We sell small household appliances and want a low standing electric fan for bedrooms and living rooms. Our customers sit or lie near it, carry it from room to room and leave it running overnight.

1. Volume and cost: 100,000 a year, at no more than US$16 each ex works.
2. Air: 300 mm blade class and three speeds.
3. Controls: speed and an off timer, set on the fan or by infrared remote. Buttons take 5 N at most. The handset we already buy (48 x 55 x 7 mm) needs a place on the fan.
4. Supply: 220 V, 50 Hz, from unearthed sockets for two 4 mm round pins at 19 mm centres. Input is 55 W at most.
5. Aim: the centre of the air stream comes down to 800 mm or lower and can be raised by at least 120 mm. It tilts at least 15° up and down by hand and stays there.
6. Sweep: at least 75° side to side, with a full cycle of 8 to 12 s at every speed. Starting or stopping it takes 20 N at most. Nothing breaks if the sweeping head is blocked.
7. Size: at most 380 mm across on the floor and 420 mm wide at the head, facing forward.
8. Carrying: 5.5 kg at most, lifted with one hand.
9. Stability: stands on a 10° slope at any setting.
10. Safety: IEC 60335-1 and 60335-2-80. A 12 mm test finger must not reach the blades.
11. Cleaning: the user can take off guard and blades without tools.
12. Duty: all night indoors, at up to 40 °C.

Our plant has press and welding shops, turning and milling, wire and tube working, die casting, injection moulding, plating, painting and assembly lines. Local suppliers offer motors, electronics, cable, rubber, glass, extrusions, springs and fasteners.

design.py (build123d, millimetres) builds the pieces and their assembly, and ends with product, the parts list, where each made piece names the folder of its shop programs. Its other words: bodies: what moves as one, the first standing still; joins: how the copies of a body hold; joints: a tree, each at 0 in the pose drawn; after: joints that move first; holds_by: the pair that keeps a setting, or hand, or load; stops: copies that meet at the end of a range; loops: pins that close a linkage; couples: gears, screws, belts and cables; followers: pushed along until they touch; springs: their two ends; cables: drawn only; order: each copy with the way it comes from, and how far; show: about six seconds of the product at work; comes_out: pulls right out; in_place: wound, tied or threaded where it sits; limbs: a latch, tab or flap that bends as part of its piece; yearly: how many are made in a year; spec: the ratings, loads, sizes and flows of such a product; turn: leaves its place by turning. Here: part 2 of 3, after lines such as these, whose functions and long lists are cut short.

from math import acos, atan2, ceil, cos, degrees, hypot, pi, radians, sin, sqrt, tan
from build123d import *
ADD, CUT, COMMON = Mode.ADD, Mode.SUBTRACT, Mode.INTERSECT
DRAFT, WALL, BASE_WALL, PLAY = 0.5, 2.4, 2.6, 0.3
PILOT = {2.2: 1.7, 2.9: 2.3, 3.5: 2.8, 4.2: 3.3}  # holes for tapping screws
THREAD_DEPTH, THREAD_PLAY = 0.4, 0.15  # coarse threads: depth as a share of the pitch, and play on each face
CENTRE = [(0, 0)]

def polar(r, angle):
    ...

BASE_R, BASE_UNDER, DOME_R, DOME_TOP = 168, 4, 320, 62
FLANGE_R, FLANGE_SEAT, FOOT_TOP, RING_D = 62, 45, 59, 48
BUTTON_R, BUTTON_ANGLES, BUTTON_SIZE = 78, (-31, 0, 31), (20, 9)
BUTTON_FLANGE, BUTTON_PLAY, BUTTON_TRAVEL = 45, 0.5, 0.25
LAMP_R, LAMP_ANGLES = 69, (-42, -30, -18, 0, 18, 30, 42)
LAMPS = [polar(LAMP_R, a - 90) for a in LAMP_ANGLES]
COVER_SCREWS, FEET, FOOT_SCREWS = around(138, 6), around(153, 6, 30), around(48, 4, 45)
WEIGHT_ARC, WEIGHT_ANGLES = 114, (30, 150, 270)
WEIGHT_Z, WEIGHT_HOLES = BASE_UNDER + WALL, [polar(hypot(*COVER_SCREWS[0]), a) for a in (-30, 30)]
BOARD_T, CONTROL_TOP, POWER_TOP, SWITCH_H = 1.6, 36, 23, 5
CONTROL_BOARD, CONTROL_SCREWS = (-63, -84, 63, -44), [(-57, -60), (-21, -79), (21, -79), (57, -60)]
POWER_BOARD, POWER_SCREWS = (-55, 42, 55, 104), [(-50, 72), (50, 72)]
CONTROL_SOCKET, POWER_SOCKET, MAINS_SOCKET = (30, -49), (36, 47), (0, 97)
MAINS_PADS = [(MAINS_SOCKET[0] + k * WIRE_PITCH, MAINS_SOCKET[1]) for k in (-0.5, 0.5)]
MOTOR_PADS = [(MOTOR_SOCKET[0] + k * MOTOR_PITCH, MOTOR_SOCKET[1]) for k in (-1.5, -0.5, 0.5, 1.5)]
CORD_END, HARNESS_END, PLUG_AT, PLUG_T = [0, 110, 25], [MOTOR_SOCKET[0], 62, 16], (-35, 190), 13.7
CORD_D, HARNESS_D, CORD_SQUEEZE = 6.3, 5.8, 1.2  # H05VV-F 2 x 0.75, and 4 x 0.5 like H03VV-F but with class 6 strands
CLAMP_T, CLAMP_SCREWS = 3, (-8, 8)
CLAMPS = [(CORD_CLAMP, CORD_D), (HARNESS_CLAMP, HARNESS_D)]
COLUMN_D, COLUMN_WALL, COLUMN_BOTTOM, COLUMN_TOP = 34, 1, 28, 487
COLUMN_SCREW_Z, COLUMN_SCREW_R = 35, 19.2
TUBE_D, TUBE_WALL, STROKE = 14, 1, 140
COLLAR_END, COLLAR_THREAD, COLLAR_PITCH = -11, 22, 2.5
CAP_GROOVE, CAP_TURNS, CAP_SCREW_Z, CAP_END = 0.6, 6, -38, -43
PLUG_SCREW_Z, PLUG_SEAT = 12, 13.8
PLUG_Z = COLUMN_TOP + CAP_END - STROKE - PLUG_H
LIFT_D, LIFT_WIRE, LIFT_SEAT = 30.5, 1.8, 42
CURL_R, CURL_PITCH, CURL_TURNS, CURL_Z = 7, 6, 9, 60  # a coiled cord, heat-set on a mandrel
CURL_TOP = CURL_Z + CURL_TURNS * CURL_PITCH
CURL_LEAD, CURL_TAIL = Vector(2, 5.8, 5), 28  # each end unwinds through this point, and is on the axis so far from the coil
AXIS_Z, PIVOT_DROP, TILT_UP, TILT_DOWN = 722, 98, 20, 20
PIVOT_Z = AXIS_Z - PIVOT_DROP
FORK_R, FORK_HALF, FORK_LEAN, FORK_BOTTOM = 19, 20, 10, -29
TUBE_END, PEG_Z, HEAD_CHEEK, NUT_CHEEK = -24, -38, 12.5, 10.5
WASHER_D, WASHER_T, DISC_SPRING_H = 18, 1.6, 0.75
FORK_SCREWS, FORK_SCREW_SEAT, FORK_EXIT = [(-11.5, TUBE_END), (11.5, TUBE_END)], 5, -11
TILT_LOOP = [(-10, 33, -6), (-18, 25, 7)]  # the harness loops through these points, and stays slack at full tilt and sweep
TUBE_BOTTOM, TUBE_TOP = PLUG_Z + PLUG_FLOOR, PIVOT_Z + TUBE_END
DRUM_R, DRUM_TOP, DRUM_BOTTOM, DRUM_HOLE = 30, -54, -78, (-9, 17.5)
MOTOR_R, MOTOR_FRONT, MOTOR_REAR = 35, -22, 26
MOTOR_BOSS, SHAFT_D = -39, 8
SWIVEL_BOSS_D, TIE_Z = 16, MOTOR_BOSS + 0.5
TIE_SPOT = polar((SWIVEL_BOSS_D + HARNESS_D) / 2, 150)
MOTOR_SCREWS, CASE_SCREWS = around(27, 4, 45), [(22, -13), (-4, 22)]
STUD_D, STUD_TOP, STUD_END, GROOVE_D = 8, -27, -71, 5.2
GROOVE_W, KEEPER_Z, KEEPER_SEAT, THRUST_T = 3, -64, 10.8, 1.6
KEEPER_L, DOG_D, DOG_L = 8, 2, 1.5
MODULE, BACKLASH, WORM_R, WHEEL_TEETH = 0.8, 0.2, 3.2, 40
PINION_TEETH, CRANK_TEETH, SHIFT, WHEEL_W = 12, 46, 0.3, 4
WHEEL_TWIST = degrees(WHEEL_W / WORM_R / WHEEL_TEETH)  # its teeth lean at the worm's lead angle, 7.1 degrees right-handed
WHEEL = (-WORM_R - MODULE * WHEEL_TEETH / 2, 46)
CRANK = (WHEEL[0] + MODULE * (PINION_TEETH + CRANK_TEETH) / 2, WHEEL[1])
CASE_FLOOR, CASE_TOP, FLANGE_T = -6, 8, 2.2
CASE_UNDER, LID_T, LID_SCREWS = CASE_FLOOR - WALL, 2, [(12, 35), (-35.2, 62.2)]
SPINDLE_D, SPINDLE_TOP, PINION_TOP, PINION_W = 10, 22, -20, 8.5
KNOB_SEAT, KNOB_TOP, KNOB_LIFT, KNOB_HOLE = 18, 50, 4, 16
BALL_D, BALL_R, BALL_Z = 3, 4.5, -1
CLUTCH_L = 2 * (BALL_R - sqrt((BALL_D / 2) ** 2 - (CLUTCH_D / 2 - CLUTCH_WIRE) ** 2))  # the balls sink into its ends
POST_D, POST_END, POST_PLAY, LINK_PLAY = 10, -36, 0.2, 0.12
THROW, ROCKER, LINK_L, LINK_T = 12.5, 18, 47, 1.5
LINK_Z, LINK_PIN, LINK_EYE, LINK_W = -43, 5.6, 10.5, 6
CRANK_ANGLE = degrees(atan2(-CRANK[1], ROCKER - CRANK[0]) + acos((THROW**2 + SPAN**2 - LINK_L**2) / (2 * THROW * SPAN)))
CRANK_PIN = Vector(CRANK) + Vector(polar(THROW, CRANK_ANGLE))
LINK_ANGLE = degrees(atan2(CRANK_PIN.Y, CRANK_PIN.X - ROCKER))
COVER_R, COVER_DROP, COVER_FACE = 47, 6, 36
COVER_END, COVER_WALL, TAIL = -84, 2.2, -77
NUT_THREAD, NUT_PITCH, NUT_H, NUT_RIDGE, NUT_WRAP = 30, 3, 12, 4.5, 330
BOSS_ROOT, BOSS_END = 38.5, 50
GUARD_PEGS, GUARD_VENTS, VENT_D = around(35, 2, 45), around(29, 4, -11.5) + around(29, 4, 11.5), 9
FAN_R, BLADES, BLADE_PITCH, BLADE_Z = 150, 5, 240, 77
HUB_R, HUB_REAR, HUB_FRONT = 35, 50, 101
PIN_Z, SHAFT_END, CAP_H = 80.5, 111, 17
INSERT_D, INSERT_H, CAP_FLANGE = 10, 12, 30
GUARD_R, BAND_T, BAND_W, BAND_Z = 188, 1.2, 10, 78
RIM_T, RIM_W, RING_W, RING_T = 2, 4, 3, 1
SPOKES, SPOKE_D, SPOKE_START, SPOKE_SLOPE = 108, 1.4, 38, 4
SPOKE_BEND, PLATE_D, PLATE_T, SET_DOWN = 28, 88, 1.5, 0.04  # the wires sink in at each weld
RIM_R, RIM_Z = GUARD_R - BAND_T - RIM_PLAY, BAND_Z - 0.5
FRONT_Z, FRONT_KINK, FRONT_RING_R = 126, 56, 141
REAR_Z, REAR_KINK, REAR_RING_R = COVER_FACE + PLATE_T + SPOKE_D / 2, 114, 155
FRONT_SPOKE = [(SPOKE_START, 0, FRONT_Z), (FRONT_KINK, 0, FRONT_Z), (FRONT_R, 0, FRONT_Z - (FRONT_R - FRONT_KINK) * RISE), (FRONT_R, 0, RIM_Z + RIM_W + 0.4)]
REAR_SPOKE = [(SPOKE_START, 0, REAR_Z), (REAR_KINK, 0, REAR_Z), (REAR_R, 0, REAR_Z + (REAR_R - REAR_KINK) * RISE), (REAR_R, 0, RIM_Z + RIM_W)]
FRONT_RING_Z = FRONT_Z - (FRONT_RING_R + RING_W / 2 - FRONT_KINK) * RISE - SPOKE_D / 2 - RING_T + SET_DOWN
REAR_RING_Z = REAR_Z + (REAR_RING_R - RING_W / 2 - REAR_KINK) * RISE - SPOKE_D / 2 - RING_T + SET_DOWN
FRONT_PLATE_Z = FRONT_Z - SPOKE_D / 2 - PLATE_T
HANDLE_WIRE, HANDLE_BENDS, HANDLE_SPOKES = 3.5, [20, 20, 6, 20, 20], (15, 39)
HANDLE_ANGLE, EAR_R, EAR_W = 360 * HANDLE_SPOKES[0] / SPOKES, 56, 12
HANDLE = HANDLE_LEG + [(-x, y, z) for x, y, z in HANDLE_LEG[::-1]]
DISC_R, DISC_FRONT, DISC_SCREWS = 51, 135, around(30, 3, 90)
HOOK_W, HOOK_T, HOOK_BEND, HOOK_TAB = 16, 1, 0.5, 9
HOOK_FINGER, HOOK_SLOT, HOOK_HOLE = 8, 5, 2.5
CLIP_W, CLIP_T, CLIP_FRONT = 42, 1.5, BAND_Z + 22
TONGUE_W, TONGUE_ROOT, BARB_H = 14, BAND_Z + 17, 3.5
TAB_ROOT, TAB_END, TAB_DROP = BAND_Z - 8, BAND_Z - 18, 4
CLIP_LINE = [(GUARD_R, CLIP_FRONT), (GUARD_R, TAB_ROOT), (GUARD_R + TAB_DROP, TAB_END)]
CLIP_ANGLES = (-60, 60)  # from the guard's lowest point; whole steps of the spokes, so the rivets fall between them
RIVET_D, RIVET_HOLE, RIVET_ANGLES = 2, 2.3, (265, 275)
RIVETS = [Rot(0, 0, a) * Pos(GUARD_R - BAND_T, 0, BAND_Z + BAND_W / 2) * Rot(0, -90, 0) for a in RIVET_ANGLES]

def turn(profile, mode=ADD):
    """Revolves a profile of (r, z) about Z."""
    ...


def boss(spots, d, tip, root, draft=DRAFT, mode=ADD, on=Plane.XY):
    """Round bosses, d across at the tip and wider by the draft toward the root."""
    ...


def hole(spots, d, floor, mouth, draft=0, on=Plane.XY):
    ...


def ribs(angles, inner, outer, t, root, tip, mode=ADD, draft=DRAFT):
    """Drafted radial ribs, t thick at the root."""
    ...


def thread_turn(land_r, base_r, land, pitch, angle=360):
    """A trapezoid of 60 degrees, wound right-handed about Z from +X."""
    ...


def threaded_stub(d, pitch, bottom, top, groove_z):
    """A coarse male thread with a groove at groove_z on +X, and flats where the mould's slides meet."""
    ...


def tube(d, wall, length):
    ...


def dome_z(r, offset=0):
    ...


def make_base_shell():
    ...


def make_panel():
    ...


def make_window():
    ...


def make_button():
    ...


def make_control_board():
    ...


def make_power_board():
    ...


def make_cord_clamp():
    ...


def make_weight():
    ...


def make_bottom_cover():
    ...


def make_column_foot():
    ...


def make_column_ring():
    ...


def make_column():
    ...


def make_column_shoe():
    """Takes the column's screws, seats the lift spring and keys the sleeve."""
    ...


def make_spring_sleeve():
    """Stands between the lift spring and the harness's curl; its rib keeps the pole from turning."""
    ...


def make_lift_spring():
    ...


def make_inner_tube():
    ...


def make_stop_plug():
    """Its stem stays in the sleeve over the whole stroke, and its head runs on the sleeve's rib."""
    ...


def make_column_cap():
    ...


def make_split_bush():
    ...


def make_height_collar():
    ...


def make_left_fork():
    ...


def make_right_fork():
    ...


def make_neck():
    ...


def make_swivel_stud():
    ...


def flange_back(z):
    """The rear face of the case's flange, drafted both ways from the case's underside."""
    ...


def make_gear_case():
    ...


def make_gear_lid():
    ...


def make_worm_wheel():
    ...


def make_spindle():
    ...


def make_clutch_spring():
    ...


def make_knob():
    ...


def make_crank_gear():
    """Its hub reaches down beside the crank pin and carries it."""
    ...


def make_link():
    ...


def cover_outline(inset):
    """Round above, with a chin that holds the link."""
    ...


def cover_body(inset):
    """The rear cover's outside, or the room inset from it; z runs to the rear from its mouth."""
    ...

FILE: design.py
def make_rear_cover():
    mouth = COVER_FACE - COVER_WALL
    end, seat, screw = mouth - COVER_END, mouth - TAIL, [(0, CASE_UNDER)]
    with BuildPart() as cover:
        add(cover_body(0))
        add(cover_body(COVER_WALL), mode=CUT)
        boss(screw, 11, seat, end - 1, 1)
        hole(screw, 7.4, seat + COVER_WALL, end, 1)
        hole(screw, 3.8, seat, end)
        with BuildSketch(Plane.XY.offset(end)):  # vents
            with Locations((0, -COVER_DROP)), PolarLocations(19, 16):
                SlotOverall(15, 2.8)
        extrude(amount=-COVER_WALL - 1, mode=CUT)
        hole([(-WHEEL[0], mouth + WHEEL[1])], KNOB_HOLE, -20, -COVER_R, on=Plane.XZ)  # for the knob
        with BuildSketch(Plane.XZ.offset(-LINK_Z)):  # for the neck
            with Locations((0, mouth)):
                Circle(ROCKER + 5.5)
            Trapezoid(2 * (ROCKER + 6), mouth, 89, align=(Align.CENTER, Align.MIN))
        extrude(amount=20, mode=CUT)
    return cover.part

def make_front_cover():
    back, seat = COVER_FACE - COVER_WALL, -MOTOR_FRONT
    with BuildPart() as cover:
        extrude(cover_outline(0).moved(Pos(0, 0, back)), COVER_WALL, taper=1)
        with BuildSketch(Plane.XY.offset(back)):  # lip inside the rear cover
            add(cover_outline(COVER_WALL + 0.2))
            add(cover_outline(COVER_WALL + 1.8), mode=CUT)
        extrude(amount=-2.5)
        boss(MOTOR_SCREWS, 12.6, seat, back, 1)
        hole(MOTOR_SCREWS, 8.6, seat + WALL, COVER_FACE, 1)
        hole(MOTOR_SCREWS, 4.4, seat, COVER_FACE)
        boss(CENTRE, NUT_THREAD + 0.6, BOSS_ROOT, COVER_FACE, 0)
        add(threaded_stub(NUT_THREAD, NUT_PITCH, BOSS_ROOT, BOSS_END, COVER_FACE + PLATE_T + NUT_RIDGE - THREAD_PLAY))
        hole(CENTRE, 22, BOSS_END, back, DRAFT)
        boss(GUARD_PEGS, 4, COVER_FACE + 2, COVER_FACE, 0)
        hole(GUARD_VENTS, VENT_D, back, COVER_FACE)  # the impeller draws the motor's heat out here
    return cover.part


def make_guard_nut():
    """Its thread is short of one turn, so it comes from a plain two-part mould."""
    bore, crest = NUT_THREAD / 2 + THREAD_PLAY, NUT_THREAD / 2 - THREAD_DEPTH * NUT_PITCH + THREAD_PLAY
    with BuildPart() as nut:
        boss(CENTRE, 47, 3, 0, 0)
        boss(CENTRE, NUT_THREAD + 5.6, NUT_H, 3, 1)
        ribs(range(0, 360, 60), NUT_THREAD / 2 + 1, 23, 2.6, 3, NUT_H)
        turn([(0, 0), (bore + 0.4, 0), (bore, NUT_RIDGE - 1.2), (bore, NUT_RIDGE + NUT_PITCH + 1.2), (bore + 0.1, NUT_H), (0, NUT_H)], CUT)
        add(thread_turn(crest, bore + 0.1, NUT_PITCH / 3 - THREAD_PLAY, NUT_PITCH, NUT_WRAP).moved(Pos(0, 0, NUT_RIDGE)))
    return nut.part


# ---- Impeller


def twisted(profile):
    """A profile screwed through a quarter turn of the blades' pitch."""
    solid = Solid.extrude_linear_with_rotation(Face(Wire.make_polygon(profile)), (0, 0, 0), (0, 0, BLADE_PITCH / 4), 90)
    return Pos(0, 0, BLADE_Z - BLADE_PITCH / 8) * Rot(0, 0, -45) * solid


def behind_blade(reach):
    """The room behind one blade's middle, as far as the gap to the next blade."""
    with BuildPart() as room:
        add(twisted([(HUB_R - 8, 0), (reach, 0), polar(reach, 45), polar(reach, 90), polar(HUB_R - 8, 90)]))
        split(bisect_by=Plane((*polar(HUB_R, 35), BLADE_Z), z_dir=(*polar(1, 120), 0.02)), keep=Keep.BOTTOM)
    return room.part


def make_impeller():
    with BuildPart() as blade:
        with BuildSketch():
            with BuildLine():
                tip = CenterArc((0, 0), FAN_R, -24, 32)
                trailing = Spline(tip @ 1, polar(137, 20), polar(105, 26), polar(65, 28), polar(HUB_R - 2.2, 28), tangents=(tip % 1, polar(1, 208)))
                leading = Spline(polar(HUB_R - 2.2, -31), polar(70, -32), polar(110, -35), polar(140, -34), tip @ 0, tangents=(polar(1, -31), tip % 0))
                RadiusArc(trailing @ 1, leading @ 0, HUB_R - 2.2)
            make_face()
        extrude(amount=HUB_FRONT)
        add(twisted([(HUB_R - 5, -1.6), (FAN_R + 5, -3.6), (FAN_R + 5, 3.6), (HUB_R - 5, 1.6)]), mode=COMMON)
    with BuildPart() as impeller:
        boss(CENTRE, 2 * HUB_R - 2, HUB_FRONT, HUB_REAR, 1)
        fillet(impeller.edges().group_by(Axis.Z)[-1], 2.5)
        hole(CENTRE, 2 * HUB_R - 7, HUB_FRONT - WALL, HUB_REAR, 1)
        with PolarLocations(0, BLADES):
            add(behind_blade(HUB_R + 10).moved(Pos(0, 0, -4)), mode=CUT)  # the hub's edge follows the blades
            add(blade.part)
        boss(CENTRE, SHAFT_D + 7, PIN_Z - 2.5, HUB_FRONT - 1)
        ribs(range(-10, 350, 360 // BLADES), 6, HUB_R - 2.5, 1.6, HUB_FRONT - 2, PIN_Z + 5)
        hole(CENTRE, SHAFT_D + 0.15, HUB_REAR, HUB_FRONT)
        with BuildSketch(Plane.YZ):  # round seat for the cross pin
            with Locations((0, PIN_Z - 2.5)):
                SlotOverall(8, 3.2, rotation=90)
        extrude(amount=10, both=True, mode=CUT)
    return impeller.part


def make_blade_cap():
    with BuildPart() as cap:
        boss(CENTRE, CAP_FLANGE, WALL, 0, 0)
        boss(CENTRE, 2 * INSERT_D, INSERT_H + 0.5, WALL, 1)  # half the insert's diameter all round it
        boss(CENTRE, INSERT_D + 1.5, CAP_H, INSERT_H, 1)
        fillet(cap.edges().group_by(Axis.Z)[-1], 2)
        ribs(range(0, 360, 60), INSERT_D - 1, 14.5, 2, WALL, INSERT_H)
        hole(CENTRE, INSERT_D, INSERT_H, 0)
        hole(CENTRE, 6.4, CAP_H - WALL, INSERT_H, 1)
    return cap.part


# ---- Guard


def bent_wire(corners, radii, d):
    with BuildPart() as wire:
        with BuildLine() as path:
            FilletPolyline(*corners, radius=radii)
        with BuildSketch(Plane(corners[0], z_dir=Vector(corners[1]) - Vector(corners[0]))):
            Circle(d / 2)
        sweep(path=path.wire())
    return wire.part


def make_front_spoke():
    return bent_wire(FRONT_SPOKE, [SPOKE_BEND] * 2, SPOKE_D)


def make_rear_spoke():
    return bent_wire(REAR_SPOKE, [SPOKE_BEND] * 2, SPOKE_D)


def make_handle():
    return bent_wire(HANDLE, HANDLE_BENDS + HANDLE_BENDS[::-1], HANDLE_WIRE)


def make_front_ring():
    return tube(2 * FRONT_RING_R + RING_W, RING_W, RING_T)


def make_rear_ring():
    return tube(2 * REAR_RING_R + RING_W, RING_W, RING_T)


def make_rear_rim():
    return tube(2 * RIM_R, RIM_T, RIM_W)


def rivet_holes(angle=0):
    for place in RIVETS:
        hole(CENTRE, RIVET_HOLE, -BAND_T - CLIP_T - 1, 1, on=Plane(Rot(0, 0, angle) * place))


def make_rim_band():
    with BuildPart() as band:
        with Locations((0, 0, BAND_Z)):
            add(tube(2 * GUARD_R, BAND_T, BAND_W))
        for angle in CLIP_ANGLES:
            rivet_holes(angle)
    return band.part


FRONT_PLATE_HOLES = [(CENTRE, 44), (DISC_SCREWS, 2.5)]
REAR_PLATE_HOLES = [(CENTRE, NUT_THREAD + 1), (GUARD_PEGS, 4.5), (GUARD_VENTS, VENT_D)]


def rear_plate_outline():
    """Two ears carry the handle's legs."""
    with BuildSketch() as plan:
        Circle(PLATE_D / 2)
        with Locations([Rot(0, 0, a) * Pos(EAR_R, 0) for a in (HANDLE_ANGLE, 180 - HANDLE_ANGLE)]):
            RectangleRounded(20, EAR_W, 3, align=(Align.MAX, Align.CENTER))
        fillet(plan.vertices().filter_by(lambda v: v.Y > 1 and hypot(v.X, v.Y) < PLATE_D / 2 + 0.1), 3)
    return plan.sketch


def guard_plate(outline, holes):
    with BuildPart() as plate:
        extrude(outline, PLATE_T)
        for spots, d in holes:
            hole(spots, d, 0, PLATE_T)
    return plate.part


def make_front_plate():
    return guard_plate(Circle(PLATE_D / 2), FRONT_PLATE_HOLES)


def make_rear_plate():
    return guard_plate(rear_plate_outline(), REAR_PLATE_HOLES)


def disc_body(inset):
    r, edge, top = DISC_R - inset, FRONT_Z + SPOKE_D / 2 + 0.2, DISC_FRONT - inset
    with BuildPart() as body:
        with BuildSketch(Plane.XZ) as section:
            with BuildLine():
                Polyline((0, top), (0, edge), (r, edge), (r - 0.3, top - 3))
                TangentArc((0, top), (r - 0.3, top - 3), tangent=(1, 0))
            make_face()
            fillet(section.vertices().sort_by(Axis.X)[-2], 3 - inset)
        revolve(axis=Axis.Z)
    return body.part


def make_centre_disc():
    with BuildPart() as disc:
        add(disc_body(0))
        add(disc_body(2), mode=CUT)
        boss(DISC_SCREWS, 5, FRONT_PLATE_Z + PLATE_T, DISC_FRONT - 2)
        hole(DISC_SCREWS, PILOT[2.2], DISC_FRONT - 3, FRONT_PLATE_Z)
    return disc.part


def make_top_hook():
    """Its tab lies on z = 0 toward -y, its fingers hang down."""
    with BuildPart() as hook:
        with BuildSketch(Plane.YZ) as section:
            out = HOOK_BEND + HOOK_T
            Polygon((-HOOK_TAB, 0), (HOOK_BEND, 0), (HOOK_BEND, -HOOK_BEND - HOOK_FINGER), (out, -HOOK_BEND - HOOK_FINGER), (out, HOOK_T), (-HOOK_TAB, HOOK_T), align=None)
            fillet(section.vertices().sort_by_distance((HOOK_BEND, 0))[0], HOOK_BEND)
            fillet(section.vertices().sort_by_distance((out, HOOK_T))[0], out)
        extrude(amount=HOOK_W / 2, both=True)
        with BuildSketch():
            with Locations((0, -1.5)):
                RectangleRounded(HOOK_SLOT, 10, 1, align=(Align.CENTER, Align.MIN))
            with Locations((0, -HOOK_TAB + 3.5)):
                Circle(HOOK_HOLE / 2)
        extrude(amount=2 * HOOK_FINGER, both=True, mode=CUT)
    return hook.part

def make_guard_clip():
    """Riveted round the band, and drawn at its lowest point. Its tongue latches behind the rear rim; 5 to 8 N outward on the tab frees it."""
    catch, under = RIM_Z - 0.05, -GUARD_R - 0.5
    with BuildPart() as clip:
        turn(CLIP_LINE + [(r + CLIP_T, z) for r, z in CLIP_LINE[::-1]])
        with BuildSketch(Plane.XZ):
            with Locations((0, CLIP_FRONT)):
                RectangleRounded(CLIP_W, CLIP_FRONT - BAND_Z, 3, align=(Align.CENTER, Align.MAX))
                RectangleRounded(TONGUE_W, CLIP_FRONT - TAB_END, 3, align=(Align.CENTER, Align.MAX))
            with Locations([(side * (TONGUE_W + CLIP_T) / 2, TONGUE_ROOT - 9) for side in (1, -1)]):
                SlotOverall(20, CLIP_T, rotation=90, mode=CUT)
        extrude(amount=GUARD_R + 10, mode=COMMON)
        for x in -5, 5:
            with BuildSketch(Plane.YZ.offset(x)):  # barbs with a lead-in of 30 degrees
                Polygon((under, catch), (BARB_H - GUARD_R, catch), (BARB_H - GUARD_R, catch - 0.6), (under, TAB_ROOT), align=None)
            extrude(amount=1, both=True)
        rivet_holes()
    return clip.part


# ---- Bought parts


def make_motor():
    """Capacitor motor with two cast end shields; z runs forward."""
    front, rear, r = -MOTOR_FRONT, -MOTOR_REAR, MOTOR_R
    with BuildPart() as motor:
        turn([(0, rear - 2.5), (5.8, rear - 2.5), (5.8, rear), (r - 3, rear), (r - 1, rear + 2), (r - 1, -14), (r, -14), (r, 2), (r - 1, 2), (r - 1, front - 2), (r - 3, front),
              (13, front), (12, front + 3), (0, front + 3)])
        boss(CENTRE, SWIVEL_BOSS_D, -MOTOR_BOSS, r - 5, 0, on=Plane.XZ)
        hole(CENTRE, STUD_D, -STUD_TOP, -MOTOR_BOSS, on=Plane.XZ)
        hole(CENTRE, SHAFT_D + 0.05, rear - 3, front + 3)
        hole(CENTRE, 30.1, -14.1, 2.1)
        hole(MOTOR_SCREWS, 4, front - 8, front)
        hole(CASE_SCREWS, 4, rear + 8, rear)
    return motor.part


def make_motor_shaft():
    """Rotor with an 8 mm shaft: M8 left-handed in front, a single-start worm behind."""
    lead, root, out, flank = pi * MODULE, WORM_R - 1.25 * MODULE, SHAFT_D / 2 + 0.2, tan(radians(20))
    half = lambda r: lead / 4 + BACKLASH / 2 + (r - WORM_R) * flank
    with BuildPart() as groove:
        with BuildLine() as path:
            Helix(lead, lead, WORM_R)
        with BuildSketch(Plane.XZ):
            Polygon((root, -half(root)), (out, -half(out)), (out, half(out)), (root, half(root)), align=None)
        sweep(path=path.wire(), is_frenet=True)
    with BuildPart() as shaft:
        boss(CENTRE, SHAFT_D, -WHEEL[1] - 9, SHAFT_END, 0)
        for k in range(-4, 3):
            add(groove.part.moved(Pos(0, 0, k * lead - WHEEL[1]) * Rot(0, 0, 180)), mode=CUT)
        boss(CENTRE, 30, -14, 2, 0)
        hole([(0, PIN_Z)], 3, -SHAFT_D, SHAFT_D, on=Plane.YZ)
    return shaft.part


def make_cap_insert():
    return tube(INSERT_D, (INSERT_D - SHAFT_D) / 2, INSERT_H)


def make_cable_tie():
    """Straps the harness to the motor's swivel boss."""
    with BuildPart() as tie:
        with BuildSketch() as loop:
            Circle(SWIVEL_BOSS_D / 2)
            with Locations(TIE_SPOT):
                Circle(HARNESS_D / 2)
            make_hull()
            inside = loop.sketch
            offset(amount=1)
            add(inside, mode=CUT)
        extrude(amount=2.5)
    return tie.part


def make_capacitor():
    """Boxed, with a tab; the origin is under the tab's hole."""
    with BuildPart() as box:
        with BuildSketch():
            with Locations((-4, 20.5)):
                RectangleRounded(21, 32, 1.5)
        extrude(amount=11)
        with BuildSketch():
            with Locations((0, 2)):
                SlotOverall(11, 7, rotation=90)
        extrude(amount=1.5)
        hole(CENTRE, 3.2, 0, 1.5)
    return box.part


def make_switch():
    with BuildPart() as switch:
        Box(6, 6, 3.5, align=(Align.CENTER, Align.CENTER, Align.MIN))
        hole(CENTRE, 3.6, 2 - BUTTON_TRAVEL, 3.5)
    return switch.part


def make_plunger():
    with BuildPart() as plunger:
        boss(CENTRE, 3.5, 2, SWITCH_H, 0)
    return plunger.part


def make_lamp():
    top = dome_z(LAMP_R, 0.6) - CONTROL_TOP
    with BuildPart() as lamp:
        boss(CENTRE, 4, 0, top - 4.5, 0)
        boss(CENTRE, 3, top - 4.5, top, 0)
        fillet(lamp.edges().group_by(Axis.Z)[-1], 1.4)
    return lamp.part


def make_plug():
    """Two-pin plug: 4 mm pins at 19 mm centres; the cord leaves along +x."""
    with BuildPart() as plug:
        with BuildSketch() as plan:
            Polygon((0, -5), (0, 5), (-14, 8), (-20, 17.5), (-38, 17.5), (-38, -17.5), (-20, -17.5), (-14, -8), align=None)
            fillet(plan.vertices(), 2)
        extrude(amount=PLUG_T)
        boss([(-9.5, PLUG_T / 2), (9.5, PLUG_T / 2)], 4, -57, -38, 0, on=Plane.YZ)
    return plug.part


def screw(d, length, head, high, point=0.0):
    """Pan head with a cross recess; the shank points to -z."""
    with BuildPart() as piece:
        tip = (0.1 * d, -length) if point else (0.4 * d, -length)
        turn([(0, -length), tip, (d / 2, (point or 0.12 * d) - length), (d / 2, 0), (head / 2, 0), (head / 2, 0.5 * high), (0.3 * head, high), (0, high)])
        with Locations((0, 0, high)):
            Box(0.5 * head, 0.12 * head, high, mode=CUT)
            Box(0.12 * head, 0.5 * head, high, mode=CUT)
    return piece.part


def tapping(d, length):
    return screw(d, length, round(1.9 * d, 1), 0.83 * d, 0.8 * d)


def make_keeper_screw():
    with BuildPart() as keeper:
        add(screw(3, KEEPER_L - DOG_L, 5.6, 2.4))
        boss(CENTRE, DOG_D, -KEEPER_L, DOG_L - KEEPER_L, 0)
    return keeper.part


def make_rivet():
    """Solid rivet as set."""
    r, grip = RIVET_D / 2, BAND_T + CLIP_T
    with BuildPart() as rivet:
        turn([(0, 1.2), (r, 0.9), (1.75 * r, 0), (r, 0), (r, -grip), (1.75 * r, -grip), (r, -grip - 0.9), (0, -grip - 1.2)])
    return rivet.part


def make_lock_nut():
    with BuildPart() as nut:
        with BuildSketch():
            RegularPolygon(5, 6, major_radius=False)
        extrude(amount=5.2)
        boss(CENTRE, 8, 7, 5.2, 20)
        hole(CENTRE, 6, 0, 7)
    return nut.part


def make_foot():
    with BuildPart() as foot:
        boss(CENTRE, 16, -BASE_UNDER, 0, 26.5)
    return foot.part


if __name__ == "__main__":
    head, pivot, top = Pos(0, 0, AXIS_Z), Pos(0, 0, PIVOT_Z), Pos(0, 0, COLUMN_TOP)
    ahead = head * Rot(90, 0, 0)  # z forward, y up
    under, to_rear, to_right, to_left = Rot(180, 0, 0), Rot(-90, 0, 0), Plane.YZ.location, Plane((0, 0, 0), (0, -1, 0), (-1, 0, 0)).location
    keys = [Rot(0, 0, a) * Pos(0, -BUTTON_R) for a in BUTTON_ANGLES]
    spokes = [ahead * Rot(0, 0, 360 * k / SPOKES) for k in range(SPOKES)]
    small, tiny, short, medium, long = tapping(2.9, 9.5), tapping(2.2, 6.5), tapping(3.5, 9.5), tapping(3.5, 13), tapping(3.5, 16)
    button, switch, plunger, lamp, foot, ball = make_button(), make_switch(), make_plunger(), make_lamp(), make_foot(), Sphere(BALL_D / 2)
    front_spoke, rear_spoke, motor_screw, small_washer = make_front_spoke(), make_rear_spoke(), screw(4, 8, 8, 3.1), tube(7, 1.9, 0.5)
    weight, rivet = make_weight(), make_rivet()
    cheeks = [pivot * to_left * Pos(0, 0, HEAD_CHEEK), pivot * to_right * Pos(0, 0, NUT_CHEEK)]
    disc_spring = tube(WASHER_D, 5.9, DISC_SPRING_H)  # a cone 1.2 high with its rim on the washer, pressed almost flat
    assembly = Compound(children=[
        Location() * make_base_shell(),  # Base shell-1
        Location() * make_panel(),  # Panel-1
        Location() * make_window(),  # Window-1
        *[key * button for key in keys],  # Button
        Pos(0, 0, CONTROL_TOP - BOARD_T) * make_control_board(),  # Control board-1
        *[Pos(0, 0, CONTROL_TOP) * key * switch for key in keys],  # Switch
        *[Pos(0, 0, CONTROL_TOP) * key * plunger for key in keys],  # Switch plunger
        *[Pos(*spot, CONTROL_TOP) * lamp for spot in LAMPS],  # Lamp
        Pos(0, 0, POWER_TOP - BOARD_T) * make_power_board(),  # Power board-1
        *[Pos(*spot, CONTROL_TOP - BOARD_T) * under * small for spot in CONTROL_SCREWS],  # Board screw
        *[Pos(*spot, POWER_TOP - BOARD_T) * under * small for spot in POWER_SCREWS],  # Board screw
        *[Pos(clamp) * Pos(0, 0, -CLAMP_T) * make_cord_clamp() for clamp, _ in CLAMPS],  # Cord clamp
        *[Pos(clamp) * Pos(x, 0, -CLAMP_T) * under * small for clamp, _ in CLAMPS for x in CLAMP_SCREWS],  # Clamp screw
        Pos(*PLUG_AT) * make_plug(),  # Mains plug-1
        *[Pos(0, 0, WEIGHT_Z) * Rot(0, 0, a) * weight for a in WEIGHT_ANGLES],  # Weight
        Pos(0, 0, BASE_UNDER) * make_bottom_cover(),  # Bottom cover-1
        *[Pos(*spot, BASE_UNDER) * under * long for spot in COVER_SCREWS],  # Cover screw
        *[Pos(*spot, BASE_UNDER) * foot for spot in FEET],  # Rubber foot
        Location() * make_column_foot(),  # Column foot-1
        *[Pos(*spot, FLANGE_SEAT - BASE_WALL) * under * medium for spot in FOOT_SCREWS],  # Flange screw
        Pos(0, 0, FOOT_TOP - 1) * make_column_ring(),  # Column ring-1
        Pos(0, 0, COLUMN_BOTTOM) * make_column(),  # Column-1
        *[Pos(0, 0, COLUMN_SCREW_Z) * side * Pos(0, 0, COLUMN_SCREW_R) * short for side in (to_right, to_left)],  # Column screw
        Location() * make_column_shoe(),  # Column shoe-1
        Pos(0, 0, LIFT_SEAT) * make_spring_sleeve(),  # Spring sleeve-1
        Pos(0, 0, LIFT_SEAT) * make_lift_spring(),  # Lift spring-1
        top * make_column_cap(),  # Column cap-1
        top * Pos(0, COLUMN_D / 2, CAP_SCREW_Z) * to_rear * small_washer,  # Cap washer-1
        top * Pos(0, COLUMN_D / 2 + 0.5, CAP_SCREW_Z) * to_rear * small,  # Cap screw-1
        top * make_split_bush(),  # Split bush-1
        top * make_height_collar(),  # Height collar-1
        Pos(0, 0, TUBE_BOTTOM) * make_inner_tube(),  # Inner tube-1
        Pos(0, 0, PLUG_Z) * make_stop_plug(),  # Stop plug-1
        Pos(PLUG_SEAT, 0, PLUG_Z + PLUG_SCREW_Z) * to_right * screw(3, 8, 5.7, 1.65),  # Plug screw-1
        pivot * to_right * make_right_fork(),  # Right fork-1
        pivot * to_left * make_left_fork(),  # Left fork-1
        *[pivot * to_left * Pos(*spot, FORK_SCREW_SEAT) * tapping(2.9, 16) for spot in FORK_SCREWS],  # Fork screw
        *[cheek * tube(WASHER_D, 5.8, WASHER_T) for cheek in cheeks],  # Tilt washer
        *[cheek * Pos(0, 0, WASHER_T) * disc_spring for cheek in cheeks],  # Disc spring
        cheeks[0] * Pos(0, 0, WASHER_T + DISC_SPRING_H) * screw(6, 35, 12, 4.6),  # Tilt bolt-1
        cheeks[1] * Pos(0, 0, WASHER_T + DISC_SPRING_H) * make_lock_nut(),  # Tilt nut-1
        head * make_neck(),  # Neck-1
        head * Pos(-KEEPER_SEAT, 0, KEEPER_Z) * to_left * make_keeper_screw(),  # Keeper screw-1
        head * Pos(0, 0, MOTOR_BOSS - THRUST_T) * tube(16, 3.8, THRUST_T),  # Thrust washer-1
        head * make_swivel_stud(),  # Swivel stud-1
        ahead * make_motor(),  # Motor-1
        head * Pos(0, 0, TIE_Z) * make_cable_tie(),  # Cable tie-1
        ahead * make_motor_shaft(),  # Motor shaft-1
        ahead * Pos(-7, 0, PIN_Z) * to_right * tube(3, 0.6, 14),  # Cross pin-1
        head * make_gear_case(),  # Gear case-1
        *[head * Pos(x, flange_back(z), z) * to_rear * motor_screw for x, z in CASE_SCREWS],  # Case screw
        head * Pos(*WHEEL) * make_spindle(),  # Spindle-1
        head * Pos(WHEEL[0], WHEEL[1] - CLUTCH_L / 2, BALL_Z) * to_rear * make_clutch_spring(),  # Clutch spring-1
        *[head * Pos(WHEEL[0], WHEEL[1] + side * BALL_R, BALL_Z) * ball for side in (1, -1)],  # Clutch ball
        head * Pos(*WHEEL) * make_worm_wheel(),  # Worm wheel-1
        head * make_gear_lid(),  # Gear lid-1
        head * Pos(*LID_SCREWS[0], CASE_TOP + LID_T) * make_capacitor(),  # Capacitor-1
        *[head * Pos(*spot, CASE_TOP + LID_T + tab) * small for spot, tab in zip(LID_SCREWS, (1.5, 0))],  # Lid screw
        head * Pos(*WHEEL) * make_knob(),  # Knob-1
        head * Pos(*WHEEL, SPINDLE_TOP + WALL) * tapping(4.2, 13),  # Knob screw-1
        head * Pos(*CRANK) * Rot(0, 0, CRANK_ANGLE) * make_crank_gear(),  # Crank gear-1
        head * Pos(*CRANK, POST_END - 1) * tube(12, 3.85, 1),  # Gear washer-1
        head * Pos(*CRANK, POST_END - 1) * under * medium,  # Gear screw-1
        head * Pos(ROCKER, 0, LINK_Z) * Rot(0, 0, LINK_ANGLE) * make_link(),  # Link-1
        head * Pos(ROCKER, 0, LINK_Z + LINK_T + 0.2) * small_washer,  # Link washer-1
        head * Pos(ROCKER, 0, LINK_Z + LINK_T + 0.7) * small,  # Link screw-1
        head * Pos(CRANK_PIN) * Pos(0, 0, LINK_Z - 0.6) * small_washer,  # Link washer-2
        head * Pos(CRANK_PIN) * Pos(0, 0, LINK_Z - 0.6) * under * small,  # Link screw-2
        ahead * make_front_cover(),  # Front cover-1
        *[ahead * Pos(*spot, WALL - MOTOR_FRONT) * motor_screw for spot in MOTOR_SCREWS],  # Motor screw
        ahead * Pos(0, 0, COVER_FACE - COVER_WALL) * Rot(0, 180, 0) * make_rear_cover(),  # Rear cover-1
        head * Pos(0, COVER_WALL - TAIL, CASE_UNDER) * to_rear * short,  # Tail screw-1
        ahead * Pos(0, 0, COVER_FACE) * make_rear_plate(),  # Rear plate-1
        *[place * rear_spoke for place in spokes],  # Rear spoke
        ahead * Pos(0, 0, REAR_RING_Z) * Rot(0, 0, 180 / SPOKES) * make_rear_ring(),  # Rear ring-1
        ahead * Pos(0, 0, RIM_Z) * make_rear_rim(),  # Rear rim-1
        ahead * make_handle(),  # Handle-1
        ahead * Pos(0, 0, COVER_FACE + PLATE_T) * make_guard_nut(),  # Guard nut-1
        ahead * make_impeller(),  # Impeller-1
        ahead * Pos(0, 0, HUB_FRONT) * make_blade_cap(),  # Blade cap-1
        ahead * Pos(0, 0, HUB_FRONT) * make_cap_insert(),  # Cap insert-1
        ahead * Pos(0, 0, FRONT_PLATE_Z) * make_front_plate(),  # Front plate-1
        *[place * front_spoke for place in spokes],  # Front spoke
        ahead * Pos(0, 0, FRONT_RING_Z) * make_front_ring(),  # Front ring-1
        ahead * make_rim_band(),  # Rim band-1
        head * Pos(0, -BAND_Z, GUARD_R) * make_top_hook(),  # Top hook-1
        ahead * make_centre_disc(),  # Centre disc-1
        *[ahead * Pos(*spot, FRONT_PLATE_Z) * under * tiny for spot in DISC_SCREWS],  # Disc screw
        *[ahead * Rot(0, 0, a) * make_guard_clip() for a in CLIP_ANGLES],  # Guard clip
        *[ahead * Rot(0, 0, a) * place * rivet for a in CLIP_ANGLES for place in RIVETS],  # Clip rivet
    ])


def copies(name, count):
    return [f"{name}-{k + 1}" for k in range(count)]


def one(*names):
    return [f"{name}-1" for name in names]


def made(material, finish, *names, **more):
    return {name: {"folder": name.lower().replace(" ", "_"), "material": material, "finish": finish, **more} for name in names}


def bought(part, *names, **more):
    return {name: {"bought": part, **more} for name in names}


def thread(male, d, pitch, start, end, spot=(0, 0)):
    return {"male": male, "d": d, "pitch": pitch, "from": [*spot, start], "to": [*spot, end]}


def put(names, way, travel):
    return {"put": names, "from": way, "travel": travel}


def screwed(name, way, engaged, travel, lead, at):
    return {"put": one(name), "path": [[length * c for c in way] for length in (engaged, travel)], "lead": lead, "at": at}


def group(name, first, *steps):
    return {"group": name, "steps": [{"put": first}, *steps]}


def in_head(x, y, z):
    return [x, y, AXIS_Z + z]


def on_clamp(clamp, cable):
    return [clamp.X, clamp.Y, clamp.Z + (cable - CORD_SQUEEZE) / 2]


UP, DOWN, RIGHT, LEFT, BACK, FORTH = [0, 0, 1], [0, 0, -1], [1, 0, 0], [-1, 0, 0], [0, 1, 0], [0, -1, 0]
CLIP_WAYS = [polar(1, 270 + a) for a in CLIP_ANGLES]  # outward at each guard clip, as (x, z)
GREY, DARK, GUARD = "#a39d98 plastic", "#6b635d plastic", "#7d746c paint"
MOTOR = "fan motor 220 V 40 W, 4-pole, 3 speeds, 785 rpm at least on low and 1150 rpm at most on high, double insulated, with worm shaft and thermal fuse 130 C"
SWITCH = "tact switch 6 x 6 x 5, 2.5 N, with return spring"
FRONT_SPOKES, REAR_SPOKES = copies("Front spoke", SPOKES), copies("Rear spoke", SPOKES)
KEYS = range(1, len(BUTTON_ANGLES) + 1)

product = {
    "name": "Pedestal fan",
    "yearly": 100000,
    "pieces": {
        **made("ABS V0", GREY, "Base shell", "Bottom cover", "Column foot", "Column shoe", "Cord clamp"),
        **made("ABS", "#aea9a5 plastic", "Panel"),
        **made("ABS", "#bdb8b3 plastic", "Button"),
        **made("ABS", "#d2cec2 plastic", "Column ring"),
        **made("ABS", "#989490 plastic", "Centre disc"),
        **made("ABS", DARK, "Knob", "Guard nut", "Blade cap"),
        **made("ABS V0", DARK, "Rear cover"),
        **made("PBT-GF30 V0", DARK, "Front cover"),
        **made("PC", "#1a1416 plastic", "Window"),
        **made("FR4", "green", "Control board", "Power board"),
        **made("mild steel S235", "zinc steel", "Weight"),
        **made("mild steel S235", "#938175 paint", "Column"),

        **made("mild steel S235", "#4c4d48 paint", "Inner tube"),
        **made("PVC", "grey plastic", "Spring sleeve"),
        **made("spring steel", "steel", "Lift spring", "Clutch spring"),
        **made("PA6-GF30", "#938175 plastic", "Column cap"),
        **made("PA6-GF30", DARK, "Height collar", "Right fork", "Left fork", "Neck"),
        **made("PA6-GF30", "white plastic", "Gear case", "Gear lid"),
        **made("PA6", "white plastic", "Spindle"),
        **made("acetal (POM)", "white plastic", "Stop plug", "Worm wheel", "Crank gear"),

        **made("acetal (POM)", "white plastic", "Split bush", flexible=True),
        **made("acetal (POM)", "#8a7d73 plastic", "Guard clip", flexible=True),
        **made("cold-heading steel C10C", "zinc steel", "Swivel stud"),
        **made("steel DC01", "zinc steel", "Link"),
        **made("SAN", "clear", "Impeller"),
        **made("steel DC01", GUARD, "Front plate", "Rear plate", "Top hook"),
        **made("structural steel S355", GUARD, "Front spoke", "Front ring", "Rim band", "Rear spoke", "Rear ring", "Rear rim", "Handle"),
        **bought(MOTOR, "Motor", material="steel", finish="aluminium", grams=1030,
                 threads=[*(thread(False, 4, 0.7, -MOTOR_FRONT, -MOTOR_FRONT - 8, spot) for spot in MOTOR_SCREWS), *(thread(False, 4, 0.7, -MOTOR_REAR, 8 - MOTOR_REAR, spot) for spot in CASE_SCREWS)]),
        **bought(MOTOR, "Motor shaft", material="steel", finish="steel", grams=140, threads=[thread(True, SHAFT_D, 1.25, HUB_FRONT - 3, SHAFT_END) | {"left": True}]),
        **bought("knurled brass insert M8 x 12, left-hand thread", "Cap insert", material="brass", finish="brass", grams=3, threads=[thread(False, SHAFT_D, 1.25, 0, INSERT_H) | {"left": True}]),
        **bought("cable tie 2.5 x 100", "Cable tie", material="PA6", finish="white plastic", grams=0.3, flexible=True),
        **bought("run capacitor CBB61 1.2 uF 450 V", "Capacitor", material="PP", finish="black plastic", grams=12),
        **bought(SWITCH, "Switch", "Switch plunger", material="PA6", finish="black plastic", grams=0.2),
        **bought("LED 3 mm green 2 V 5 mA, on a spacer", "Lamp", material="PC", finish="#d8e6cf plastic", grams=0.3),
        **bought("two-pin mains plug 250 V 2.5 A, moulded on the cord", "Mains plug", material="PVC", finish=GREY, grams=20),
        **bought("TAPPING 2.2x6.5", "Disc screw"),
        **bought("TAPPING 2.9x9.5", "Board screw", "Cap screw", "Clamp screw", "Lid screw", "Link screw"),
        **bought("TAPPING 2.9x16", "Fork screw"),
        **bought("TAPPING 3.5x9.5", "Column screw", "Tail screw"),
        **bought("TAPPING 3.5x13", "Flange screw", "Gear screw"),
        **bought("TAPPING 3.5x16", "Cover screw"),
        **bought("TAPPING 4.2x13", "Knob screw"),
        # the M3 and M4 screws come with a locking patch
        **bought("ISO7380 M3x8", "Plug screw"),
        **bought("pan head screw M3 x 8 with dog point 2 x 1.5", "Keeper screw", material="steel", finish="zinc steel", grams=0.7, threads=[thread(True, 3, 0.5, 0, DOG_L - KEEPER_L)]),
        **bought("ISO7045 M4x8", "Case screw", "Motor screw"),
        **bought("ISO7045 M6x35", "Tilt bolt"),
        **bought("ISO7040 M6", "Tilt nut"),
        **bought("disc spring DIN 2093 18 x 6.2 x 0.6, free height 1.2, 400 N", "Disc spring", material="spring steel", finish="blackened steel", grams=1.1),
        **bought("large washer ISO 7093, 6.4 x 18 x 1.6", "Tilt washer", material="steel", finish="zinc steel", grams=2.8),
        **bought("large washer ISO 7093, 4.3 x 12 x 1", "Gear washer", material="steel", finish="zinc steel", grams=0.8),
        **bought("ISO7089 M3", "Cap washer", "Link washer"),
        **bought("NYLON M8", "Thrust washer"),
        **bought("spring pin ISO 8752, 3 x 14", "Cross pin", material="spring steel", finish="blackened steel", grams=0.5),
        **bought("RIVET 2x2.7", "Clip rivet"),
        **bought("BALL 3", "Clutch ball"),
        **bought("FOOT 20x4", "Rubber foot"),
    },
    "bodies": {
        "stand": one("Base shell"),
        **{f"button {k}": [f"Button-{k}", f"Switch plunger-{k}"] for k in KEYS},
        "collar": one("Height collar"),
        "pole": [*one("Inner tube", "Stop plug", "Plug screw", "Right fork", "Left fork", "Tilt bolt", "Tilt nut"), *copies("Tilt washer", 2), *copies("Disc spring", 2), *copies("Fork screw", 2)],
        "neck": one("Neck", "Keeper screw", "Thrust washer", "Link washer", "Link screw"),
        "head": [*one("Motor", "Cable tie", "Swivel stud", "Gear case", "Gear lid", "Capacitor", "Gear washer", "Gear screw", "Front cover", "Rear cover", "Tail screw", "Guard nut", "Rear plate", "Rear ring", "Rear rim",
                      "Handle", "Front plate", "Front ring", "Rim band", "Top hook", "Centre disc"),
                 *copies("Case screw", 2), *copies("Lid screw", 2), *copies("Motor screw", 4), *copies("Disc screw", 3), *copies("Guard clip", 2), *copies("Clip rivet", 4), *FRONT_SPOKES, *REAR_SPOKES],
        "rotor": one("Motor shaft", "Cross pin", "Impeller", "Blade cap", "Cap insert"),
        "wheel": one("Worm wheel"),
        "spindle": one("Spindle", "Knob", "Knob screw", "Clutch spring"),
        "ball 1": ["Clutch ball-1"],
        "ball 2": ["Clutch ball-2"],
        "crank": ["Crank gear-1", "Link washer-2", "Link screw-2"],
        "link": one("Link"),
    },
    "joins": [
        *[[f"{name}-1", "Base shell-1", "glue"] for name in ("Panel", "Window")],
        ["Column ring-1", "Column foot-1", "glue"],
        ["Spring sleeve-1", "Column shoe-1", "glue"],
        *[[name, "Bottom cover-1", "glue"] for name in copies("Rubber foot", len(FEET))],
        *[[name, "Control board-1", "solder"] for name in copies("Switch", len(KEYS)) + copies("Lamp", len(LAMPS))],
        *[[fork, "Inner tube-1", "clamp"] for fork in one("Right fork", "Left fork")],
        ["Swivel stud-1", "Motor-1", "press"],
        ["Cross pin-1", "Motor shaft-1", "press"],
        ["Blade cap-1", "Cap insert-1", "overmould"],
        ["Cable tie-1", "Motor-1", "tie"],
        *[[spoke, other, "weld"] for spoke in FRONT_SPOKES for other in one("Front plate", "Front ring", "Rim band")],
        *[[spoke, other, "weld"] for spoke in REAR_SPOKES for other in one("Rear plate", "Rear ring", "Rear rim")],
        ["Handle-1", "Rear plate-1", "weld"],
        *[["Handle-1", REAR_SPOKES[k], "weld"] for k in HANDLE_SPOKES],
        ["Top hook-1", "Rim band-1", "weld"],
    ],
    "joints": [
        *[{"name": f"press {k}", "type": "slide", "on": "stand", "moves": f"button {k}", "at": [*polar(BUTTON_R, a - 90), BUTTON_FLANGE], "axis": DOWN, "range": [-BUTTON_PLAY, BUTTON_TRAVEL],
           "holds_by": [f"Switch plunger-{k}", f"Switch-{k}"]} for k, a in zip(KEYS, BUTTON_ANGLES)],
        {"name": "loosen", "type": "screw", "on": "stand", "moves": "collar", "at": [0, 0, COLUMN_TOP], "axis": UP, "pitch": COLLAR_PITCH, "range": [0, 6 * 360], "comes_out": True},
        {"name": "height", "type": "slide", "on": "stand", "moves": "pole", "at": [0, 0, COLUMN_TOP], "axis": UP, "range": [0, STROKE], "after": {"loosen": 360}, "holds_by": one("Split bush", "Inner tube")},
        {"name": "tilt", "type": "hinge", "on": "pole", "moves": "neck", "at": [0, 0, PIVOT_Z], "axis": RIGHT, "range": [-TILT_UP, TILT_DOWN], "holds_by": one("Left fork", "Neck")},
        # the link keeps the sweep to 90 degrees
        {"name": "sweep", "type": "hinge", "on": "neck", "moves": "head", "at": in_head(0, 0, KEEPER_Z), "axis": UP},
        {"name": "spin", "type": "hinge", "on": "head", "moves": "rotor", "at": in_head(0, 0, 0), "axis": BACK},
        {"name": "worm wheel", "type": "hinge", "on": "head", "moves": "wheel", "at": in_head(*WHEEL, 0), "axis": UP},
        # with the knob up the balls leave their notches and the wheel turns alone
        {"name": "knob", "type": "slide", "on": "wheel", "moves": "spindle", "at": in_head(*WHEEL, 0), "axis": UP, "range": [0, KNOB_LIFT], "holds_by": one("Clutch ball", "Worm wheel")},
        *[{"name": f"ball {k}", "type": "slide", "on": "spindle", "moves": f"ball {k}", "at": in_head(*WHEEL, BALL_Z), "axis": way, "range": [-1, 0.3]} for k, way in ((1, BACK), (2, FORTH))],
        {"name": "crank", "type": "hinge", "on": "head", "moves": "crank", "at": in_head(*CRANK, PINION_TOP), "axis": UP},
        {"name": "crank pin", "type": "hinge", "on": "crank", "moves": "link", "at": in_head(CRANK_PIN.X, CRANK_PIN.Y, LINK_Z), "axis": UP},
    ],
    "limbs": [{"name": f"latch {k}", "of": f"Guard clip-{k}", "box": [[-TONGUE_W / 2 - 0.5, -GUARD_R - 8, TAB_END - 1], [TONGUE_W / 2 + 0.5, 5 - GUARD_R, TONGUE_ROOT]],
               "at": in_head(x * (GUARD_R + CLIP_T / 2), -TONGUE_ROOT, z * (GUARD_R + CLIP_T / 2)), "axis": [z, 0, -x], "range": [0, 7]} for k, (x, z) in enumerate(CLIP_WAYS, 1)],
    "loops": [{"between": ["link", "neck"], "at": in_head(ROCKER, 0, LINK_Z), "axis": UP}],
    "couples": [
        {"follows": "worm wheel", "drive": "spin", "ratio": -1 / WHEEL_TEETH, "between": one("Worm wheel", "Motor shaft")},
        {"follows": "crank", "drive": "worm wheel", "ratio": -PINION_TEETH / CRANK_TEETH, "between": one("Crank gear", "Spindle")},
    ],
    "followers": [{"joint": f"ball {k}", "between": [f"Clutch ball-{k}", "Worm wheel-1"], "toward": 1} for k in (1, 2)],
    "stops": [
        {"joint": "height", "at": 0, "between": one("Stop plug", "Spring sleeve")},
        {"joint": "height", "at": STROKE, "between": one("Stop plug", "Column cap")},
        *[{"joint": "tilt", "at": end, "between": one("Neck", "Left fork")} for end in (-TILT_UP, TILT_DOWN)],
        {"joint": "knob", "at": 0, "between": one("Knob", "Gear lid")},
        {"joint": "knob", "at": KNOB_LIFT, "between": one("Spindle", "Gear case")},
        *[{"joint": f"press {k}", "at": -BUTTON_PLAY, "between": [f"Button-{k}", "Base shell-1"]} for k in KEYS],
        *[{"joint": f"press {k}", "at": BUTTON_TRAVEL, "between": [f"Switch plunger-{k}", f"Switch-{k}"]} for k in KEYS],
    ],
    "springs": [
        {"copy": "Lift spring-1", "from": ["stand", [0, 0, LIFT_SEAT]], "to": ["pole", [0, 0, PLUG_Z]]},
        {"copy": "Clutch spring-1", "from": ["ball 2", in_head(WHEEL[0], WHEEL[1] - CLUTCH_L / 2, BALL_Z)], "to": ["ball 1", in_head(WHEEL[0], WHEEL[1] + CLUTCH_L / 2, BALL_Z)]},
    ],
    "cables": [
        {"d": CORD_D, "finish": GREY, "through": [["stand", CORD_END, BACK], ["stand", on_clamp(*CLAMPS[0]), BACK], ["stand", [0, BASE_R - 10, WEIGHT_Z + CORD_D / 2 + 0.3], BACK],
                                                  ["stand", [-5, BASE_R + 16, 7], [-1, 1, 0]], ["stand", [*PLUG_AT, PLUG_T / 2], LEFT]]},
        *[{"d": 2.2, "finish": f"{colour} rubber", "through": [["stand", [*pad, POWER_TOP], UP], ["stand", CORD_END, BACK]]} for pad, colour in zip(MAINS_PADS, ("blue", "brown"))],
        # ribbon, pin 1 to pin 1: 5 V, ground and three drive lines
        *[{"d": 1.2, "finish": "grey rubber", "through": [["stand", [POWER_SOCKET[0] + x, POWER_SOCKET[1], POWER_TOP + 6], UP], ["stand", [POWER_SOCKET[0] + x, 0, 24], FORTH],
                                                         ["stand", [CONTROL_SOCKET[0] + x, CONTROL_SOCKET[1], CONTROL_TOP - BOARD_T - 6], UP]]} for x in range(-4, 5, 2)],
        # harness: three speed taps and neutral, plugged in under the power board (JST VH, every second way); a set curl in the sleeve gives the stroke
        *[{"d": 2, "finish": f"{colour} rubber", "through": [["stand", [x, y - 2, POWER_TOP - BOARD_T - 4], FORTH], ["stand", HARNESS_END, FORTH]]} for (x, y), colour in zip(MOTOR_PADS, ("red", "white", "grey", "blue"))],
        {"d": HARNESS_D, "finish": "black rubber", "through": [
            ["stand", HARNESS_END, FORTH], ["stand", on_clamp(*CLAMPS[1]), FORTH], ["stand", [-32, -23, 20], [3, 0, -1]], ["stand", [-13, -14, 14], [1, 1, 0]], ["stand", [0, 0, CURL_Z - CURL_TAIL], UP],
            ["stand", [CURL_LEAD.X, -CURL_LEAD.Y, CURL_Z - CURL_LEAD.Z], [1, 0, 1]],
            *[["stand" if k <= 2 * CURL_TURNS else "pole", [*polar(CURL_R, 90 * k), CURL_Z + CURL_PITCH * k / 4], [*polar(1, 90 * k + 90), 0.14]] for k in range(4 * CURL_TURNS + 1)],
            ["pole", [CURL_LEAD.X, CURL_LEAD.Y, CURL_TOP + CURL_LEAD.Z], [-1, 0, 1]], ["pole", [0, 0, CURL_TOP + CURL_TAIL], UP],
            ["pole", [0, 0, TUBE_TOP - 4], UP], ["pole", [0, FORK_R - 1, PIVOT_Z + FORK_EXIT], [0, 4, 1]],
            *[[body, [x, y, PIVOT_Z + z], way] for body, (x, y, z), way in zip(("pole", "neck"), TILT_LOOP, ([-4, 1, 3], [1, -4, 3]))],
            ["neck", in_head(*DRUM_HOLE, DRUM_BOTTOM), [1, 0, 4]], ["head", in_head(*TIE_SPOT, TIE_Z), UP], ["head", in_head(*TIE_SPOT, 2.5 - MOTOR_R), UP]]},
        # the capacitor's two leads
        *[{"d": 1.6, "finish": "red rubber", "through": [["head", in_head(x, LID_SCREWS[0][1] + 4.5, 17), FORTH], ["head", in_head(x + 10, MOTOR_REAR, 25 - x / 2), FORTH]]} for x in (0, 4)],
    ],
    "order": [
        {"put": one("Base shell")},
        {"put": one("Window"), "path": [[0, -12, 0], [0, -12, 20]]}, put(one("Panel"), UP, 20), put(copies("Button", len(KEYS)), DOWN, 60),
        group("controls", one("Control board"), *[put([f"Switch-{k}", f"Switch plunger-{k}"], UP, 10) for k in KEYS], put(copies("Lamp", len(LAMPS)), UP, 10)),
        put(["@controls"], DOWN, 60), put(one("Power board"), DOWN, 30), put(copies("Board screw", 6), DOWN, 50),
        put(one("Cord clamp"), DOWN, 20), put(["Clamp screw-1", "Clamp screw-2"], DOWN, 30), put(one("Mains plug"), UP, 30),
        group("column", one("Column"), group("liner", one("Column shoe"), put(one("Spring sleeve"), UP, 15)), put(["@liner"], DOWN, 270), put(one("Column ring"), DOWN, 40), put(one("Column foot"), DOWN, 40),
              put(["Column screw-1"], RIGHT, 60), put(["Column screw-2"], LEFT, 60), put(one("Lift spring"), UP, 470)),
        put(["@column"], UP, 40), put(copies("Flange screw", len(FOOT_SCREWS)), DOWN, 60),
        # the harness's upper tail is threaded up through stem and tube, and its curl goes down the column ahead of them; the stem pilots the spring
        group("pole", one("Inner tube"), put(one("Stop plug"), DOWN, 25), put(one("Plug screw"), RIGHT, 15), put(one("Column cap"), UP, 170), put(one("Split bush"), UP, 140), screwed("Height collar", UP, 14, 135, COLLAR_PITCH, [0, 0, COLUMN_TOP])),
        put(["@pole"], UP, 390), put(one("Cap washer"), BACK, 10), put(one("Cap screw"), BACK, 15),
        group("motor", one("Motor", "Motor shaft"), put(one("Swivel stud"), DOWN, 15), put(one("Cross pin"), RIGHT, 15),
              # the greased spring, shorter than the spindle is thick, lies in its cross hole as the spindle goes in
              put(one("Gear case"), BACK, 35), put(["Case screw-1"], BACK, 60), group("spindle", one("Spindle"), put(one("Clutch spring"), BACK, 12)), put(["@spindle"], DOWN, 50),
              {"put": ["Clutch ball-1"], "path": [[0, 3, 0], [0, 3, 40]]}, {"put": ["Clutch ball-2"], "path": [[0, -3, 0], [0, -3, 40]]},
              screwed("Worm wheel", UP, 7, 45, 360 * WHEEL_W / WHEEL_TWIST, in_head(*WHEEL, 0)), put(one("Gear lid"), UP, 35), put(["Case screw-2"], BACK, 60), put(one("Capacitor"), UP, 30), put(copies("Lid screw", 2), UP, 40),
              put(one("Crank gear"), DOWN, 35), put(one("Gear washer"), DOWN, 25), put(one("Gear screw"), DOWN, 35)),
        # the neck stands upright in its nest while the stud comes down through the thrust washer
        group("drive", one("Neck"), put(one("Link"), UP, 5), put(["Link washer-1"], UP, 5), put(["Link screw-1"], UP, 15), put(one("Thrust washer"), UP, 5),
              put(["@motor"], UP, 40), put(one("Keeper screw"), LEFT, 35), put(["Link washer-2"], DOWN, 10), put(["Link screw-2"], DOWN, 20),
              put(one("Front cover"), FORTH, 95), put(copies("Motor screw", len(MOTOR_SCREWS)), FORTH, 35)),
        put(one("Right fork"), RIGHT, 25), put(["@drive"], LEFT, 80), put(one("Left fork"), LEFT, 30), put(copies("Fork screw", 2), LEFT, 35),
        *[put([f"{name}-{k}"], side, 20) for k, side in ((1, LEFT), (2, RIGHT)) for name in ("Tilt washer", "Disc spring")], put(one("Tilt bolt"), LEFT, 45), put(one("Tilt nut"), RIGHT, 20),
        # the upper tail goes through the neck and is crimped to the motor's leads
        {"put": one("Cable tie"), "in_place": "tied"}, put(one("Rear cover"), BACK, 115), put(one("Tail screw"), BACK, 20), put(one("Knob"), UP, 30), put(one("Knob screw"), UP, 45),
        # the lower tail's contacts are pushed into their housing; it is plugged in and clamped before the base is shut
        put(["Cord clamp-2"], DOWN, 30), put(["Clamp screw-3", "Clamp screw-4"], DOWN, 40),
        put(copies("Weight", len(WEIGHT_ANGLES)), DOWN, 10), put(one("Bottom cover"), DOWN, 10), put(copies("Cover screw", len(COVER_SCREWS)), DOWN, 20), put(copies("Rubber foot", len(FEET)), DOWN, 5),
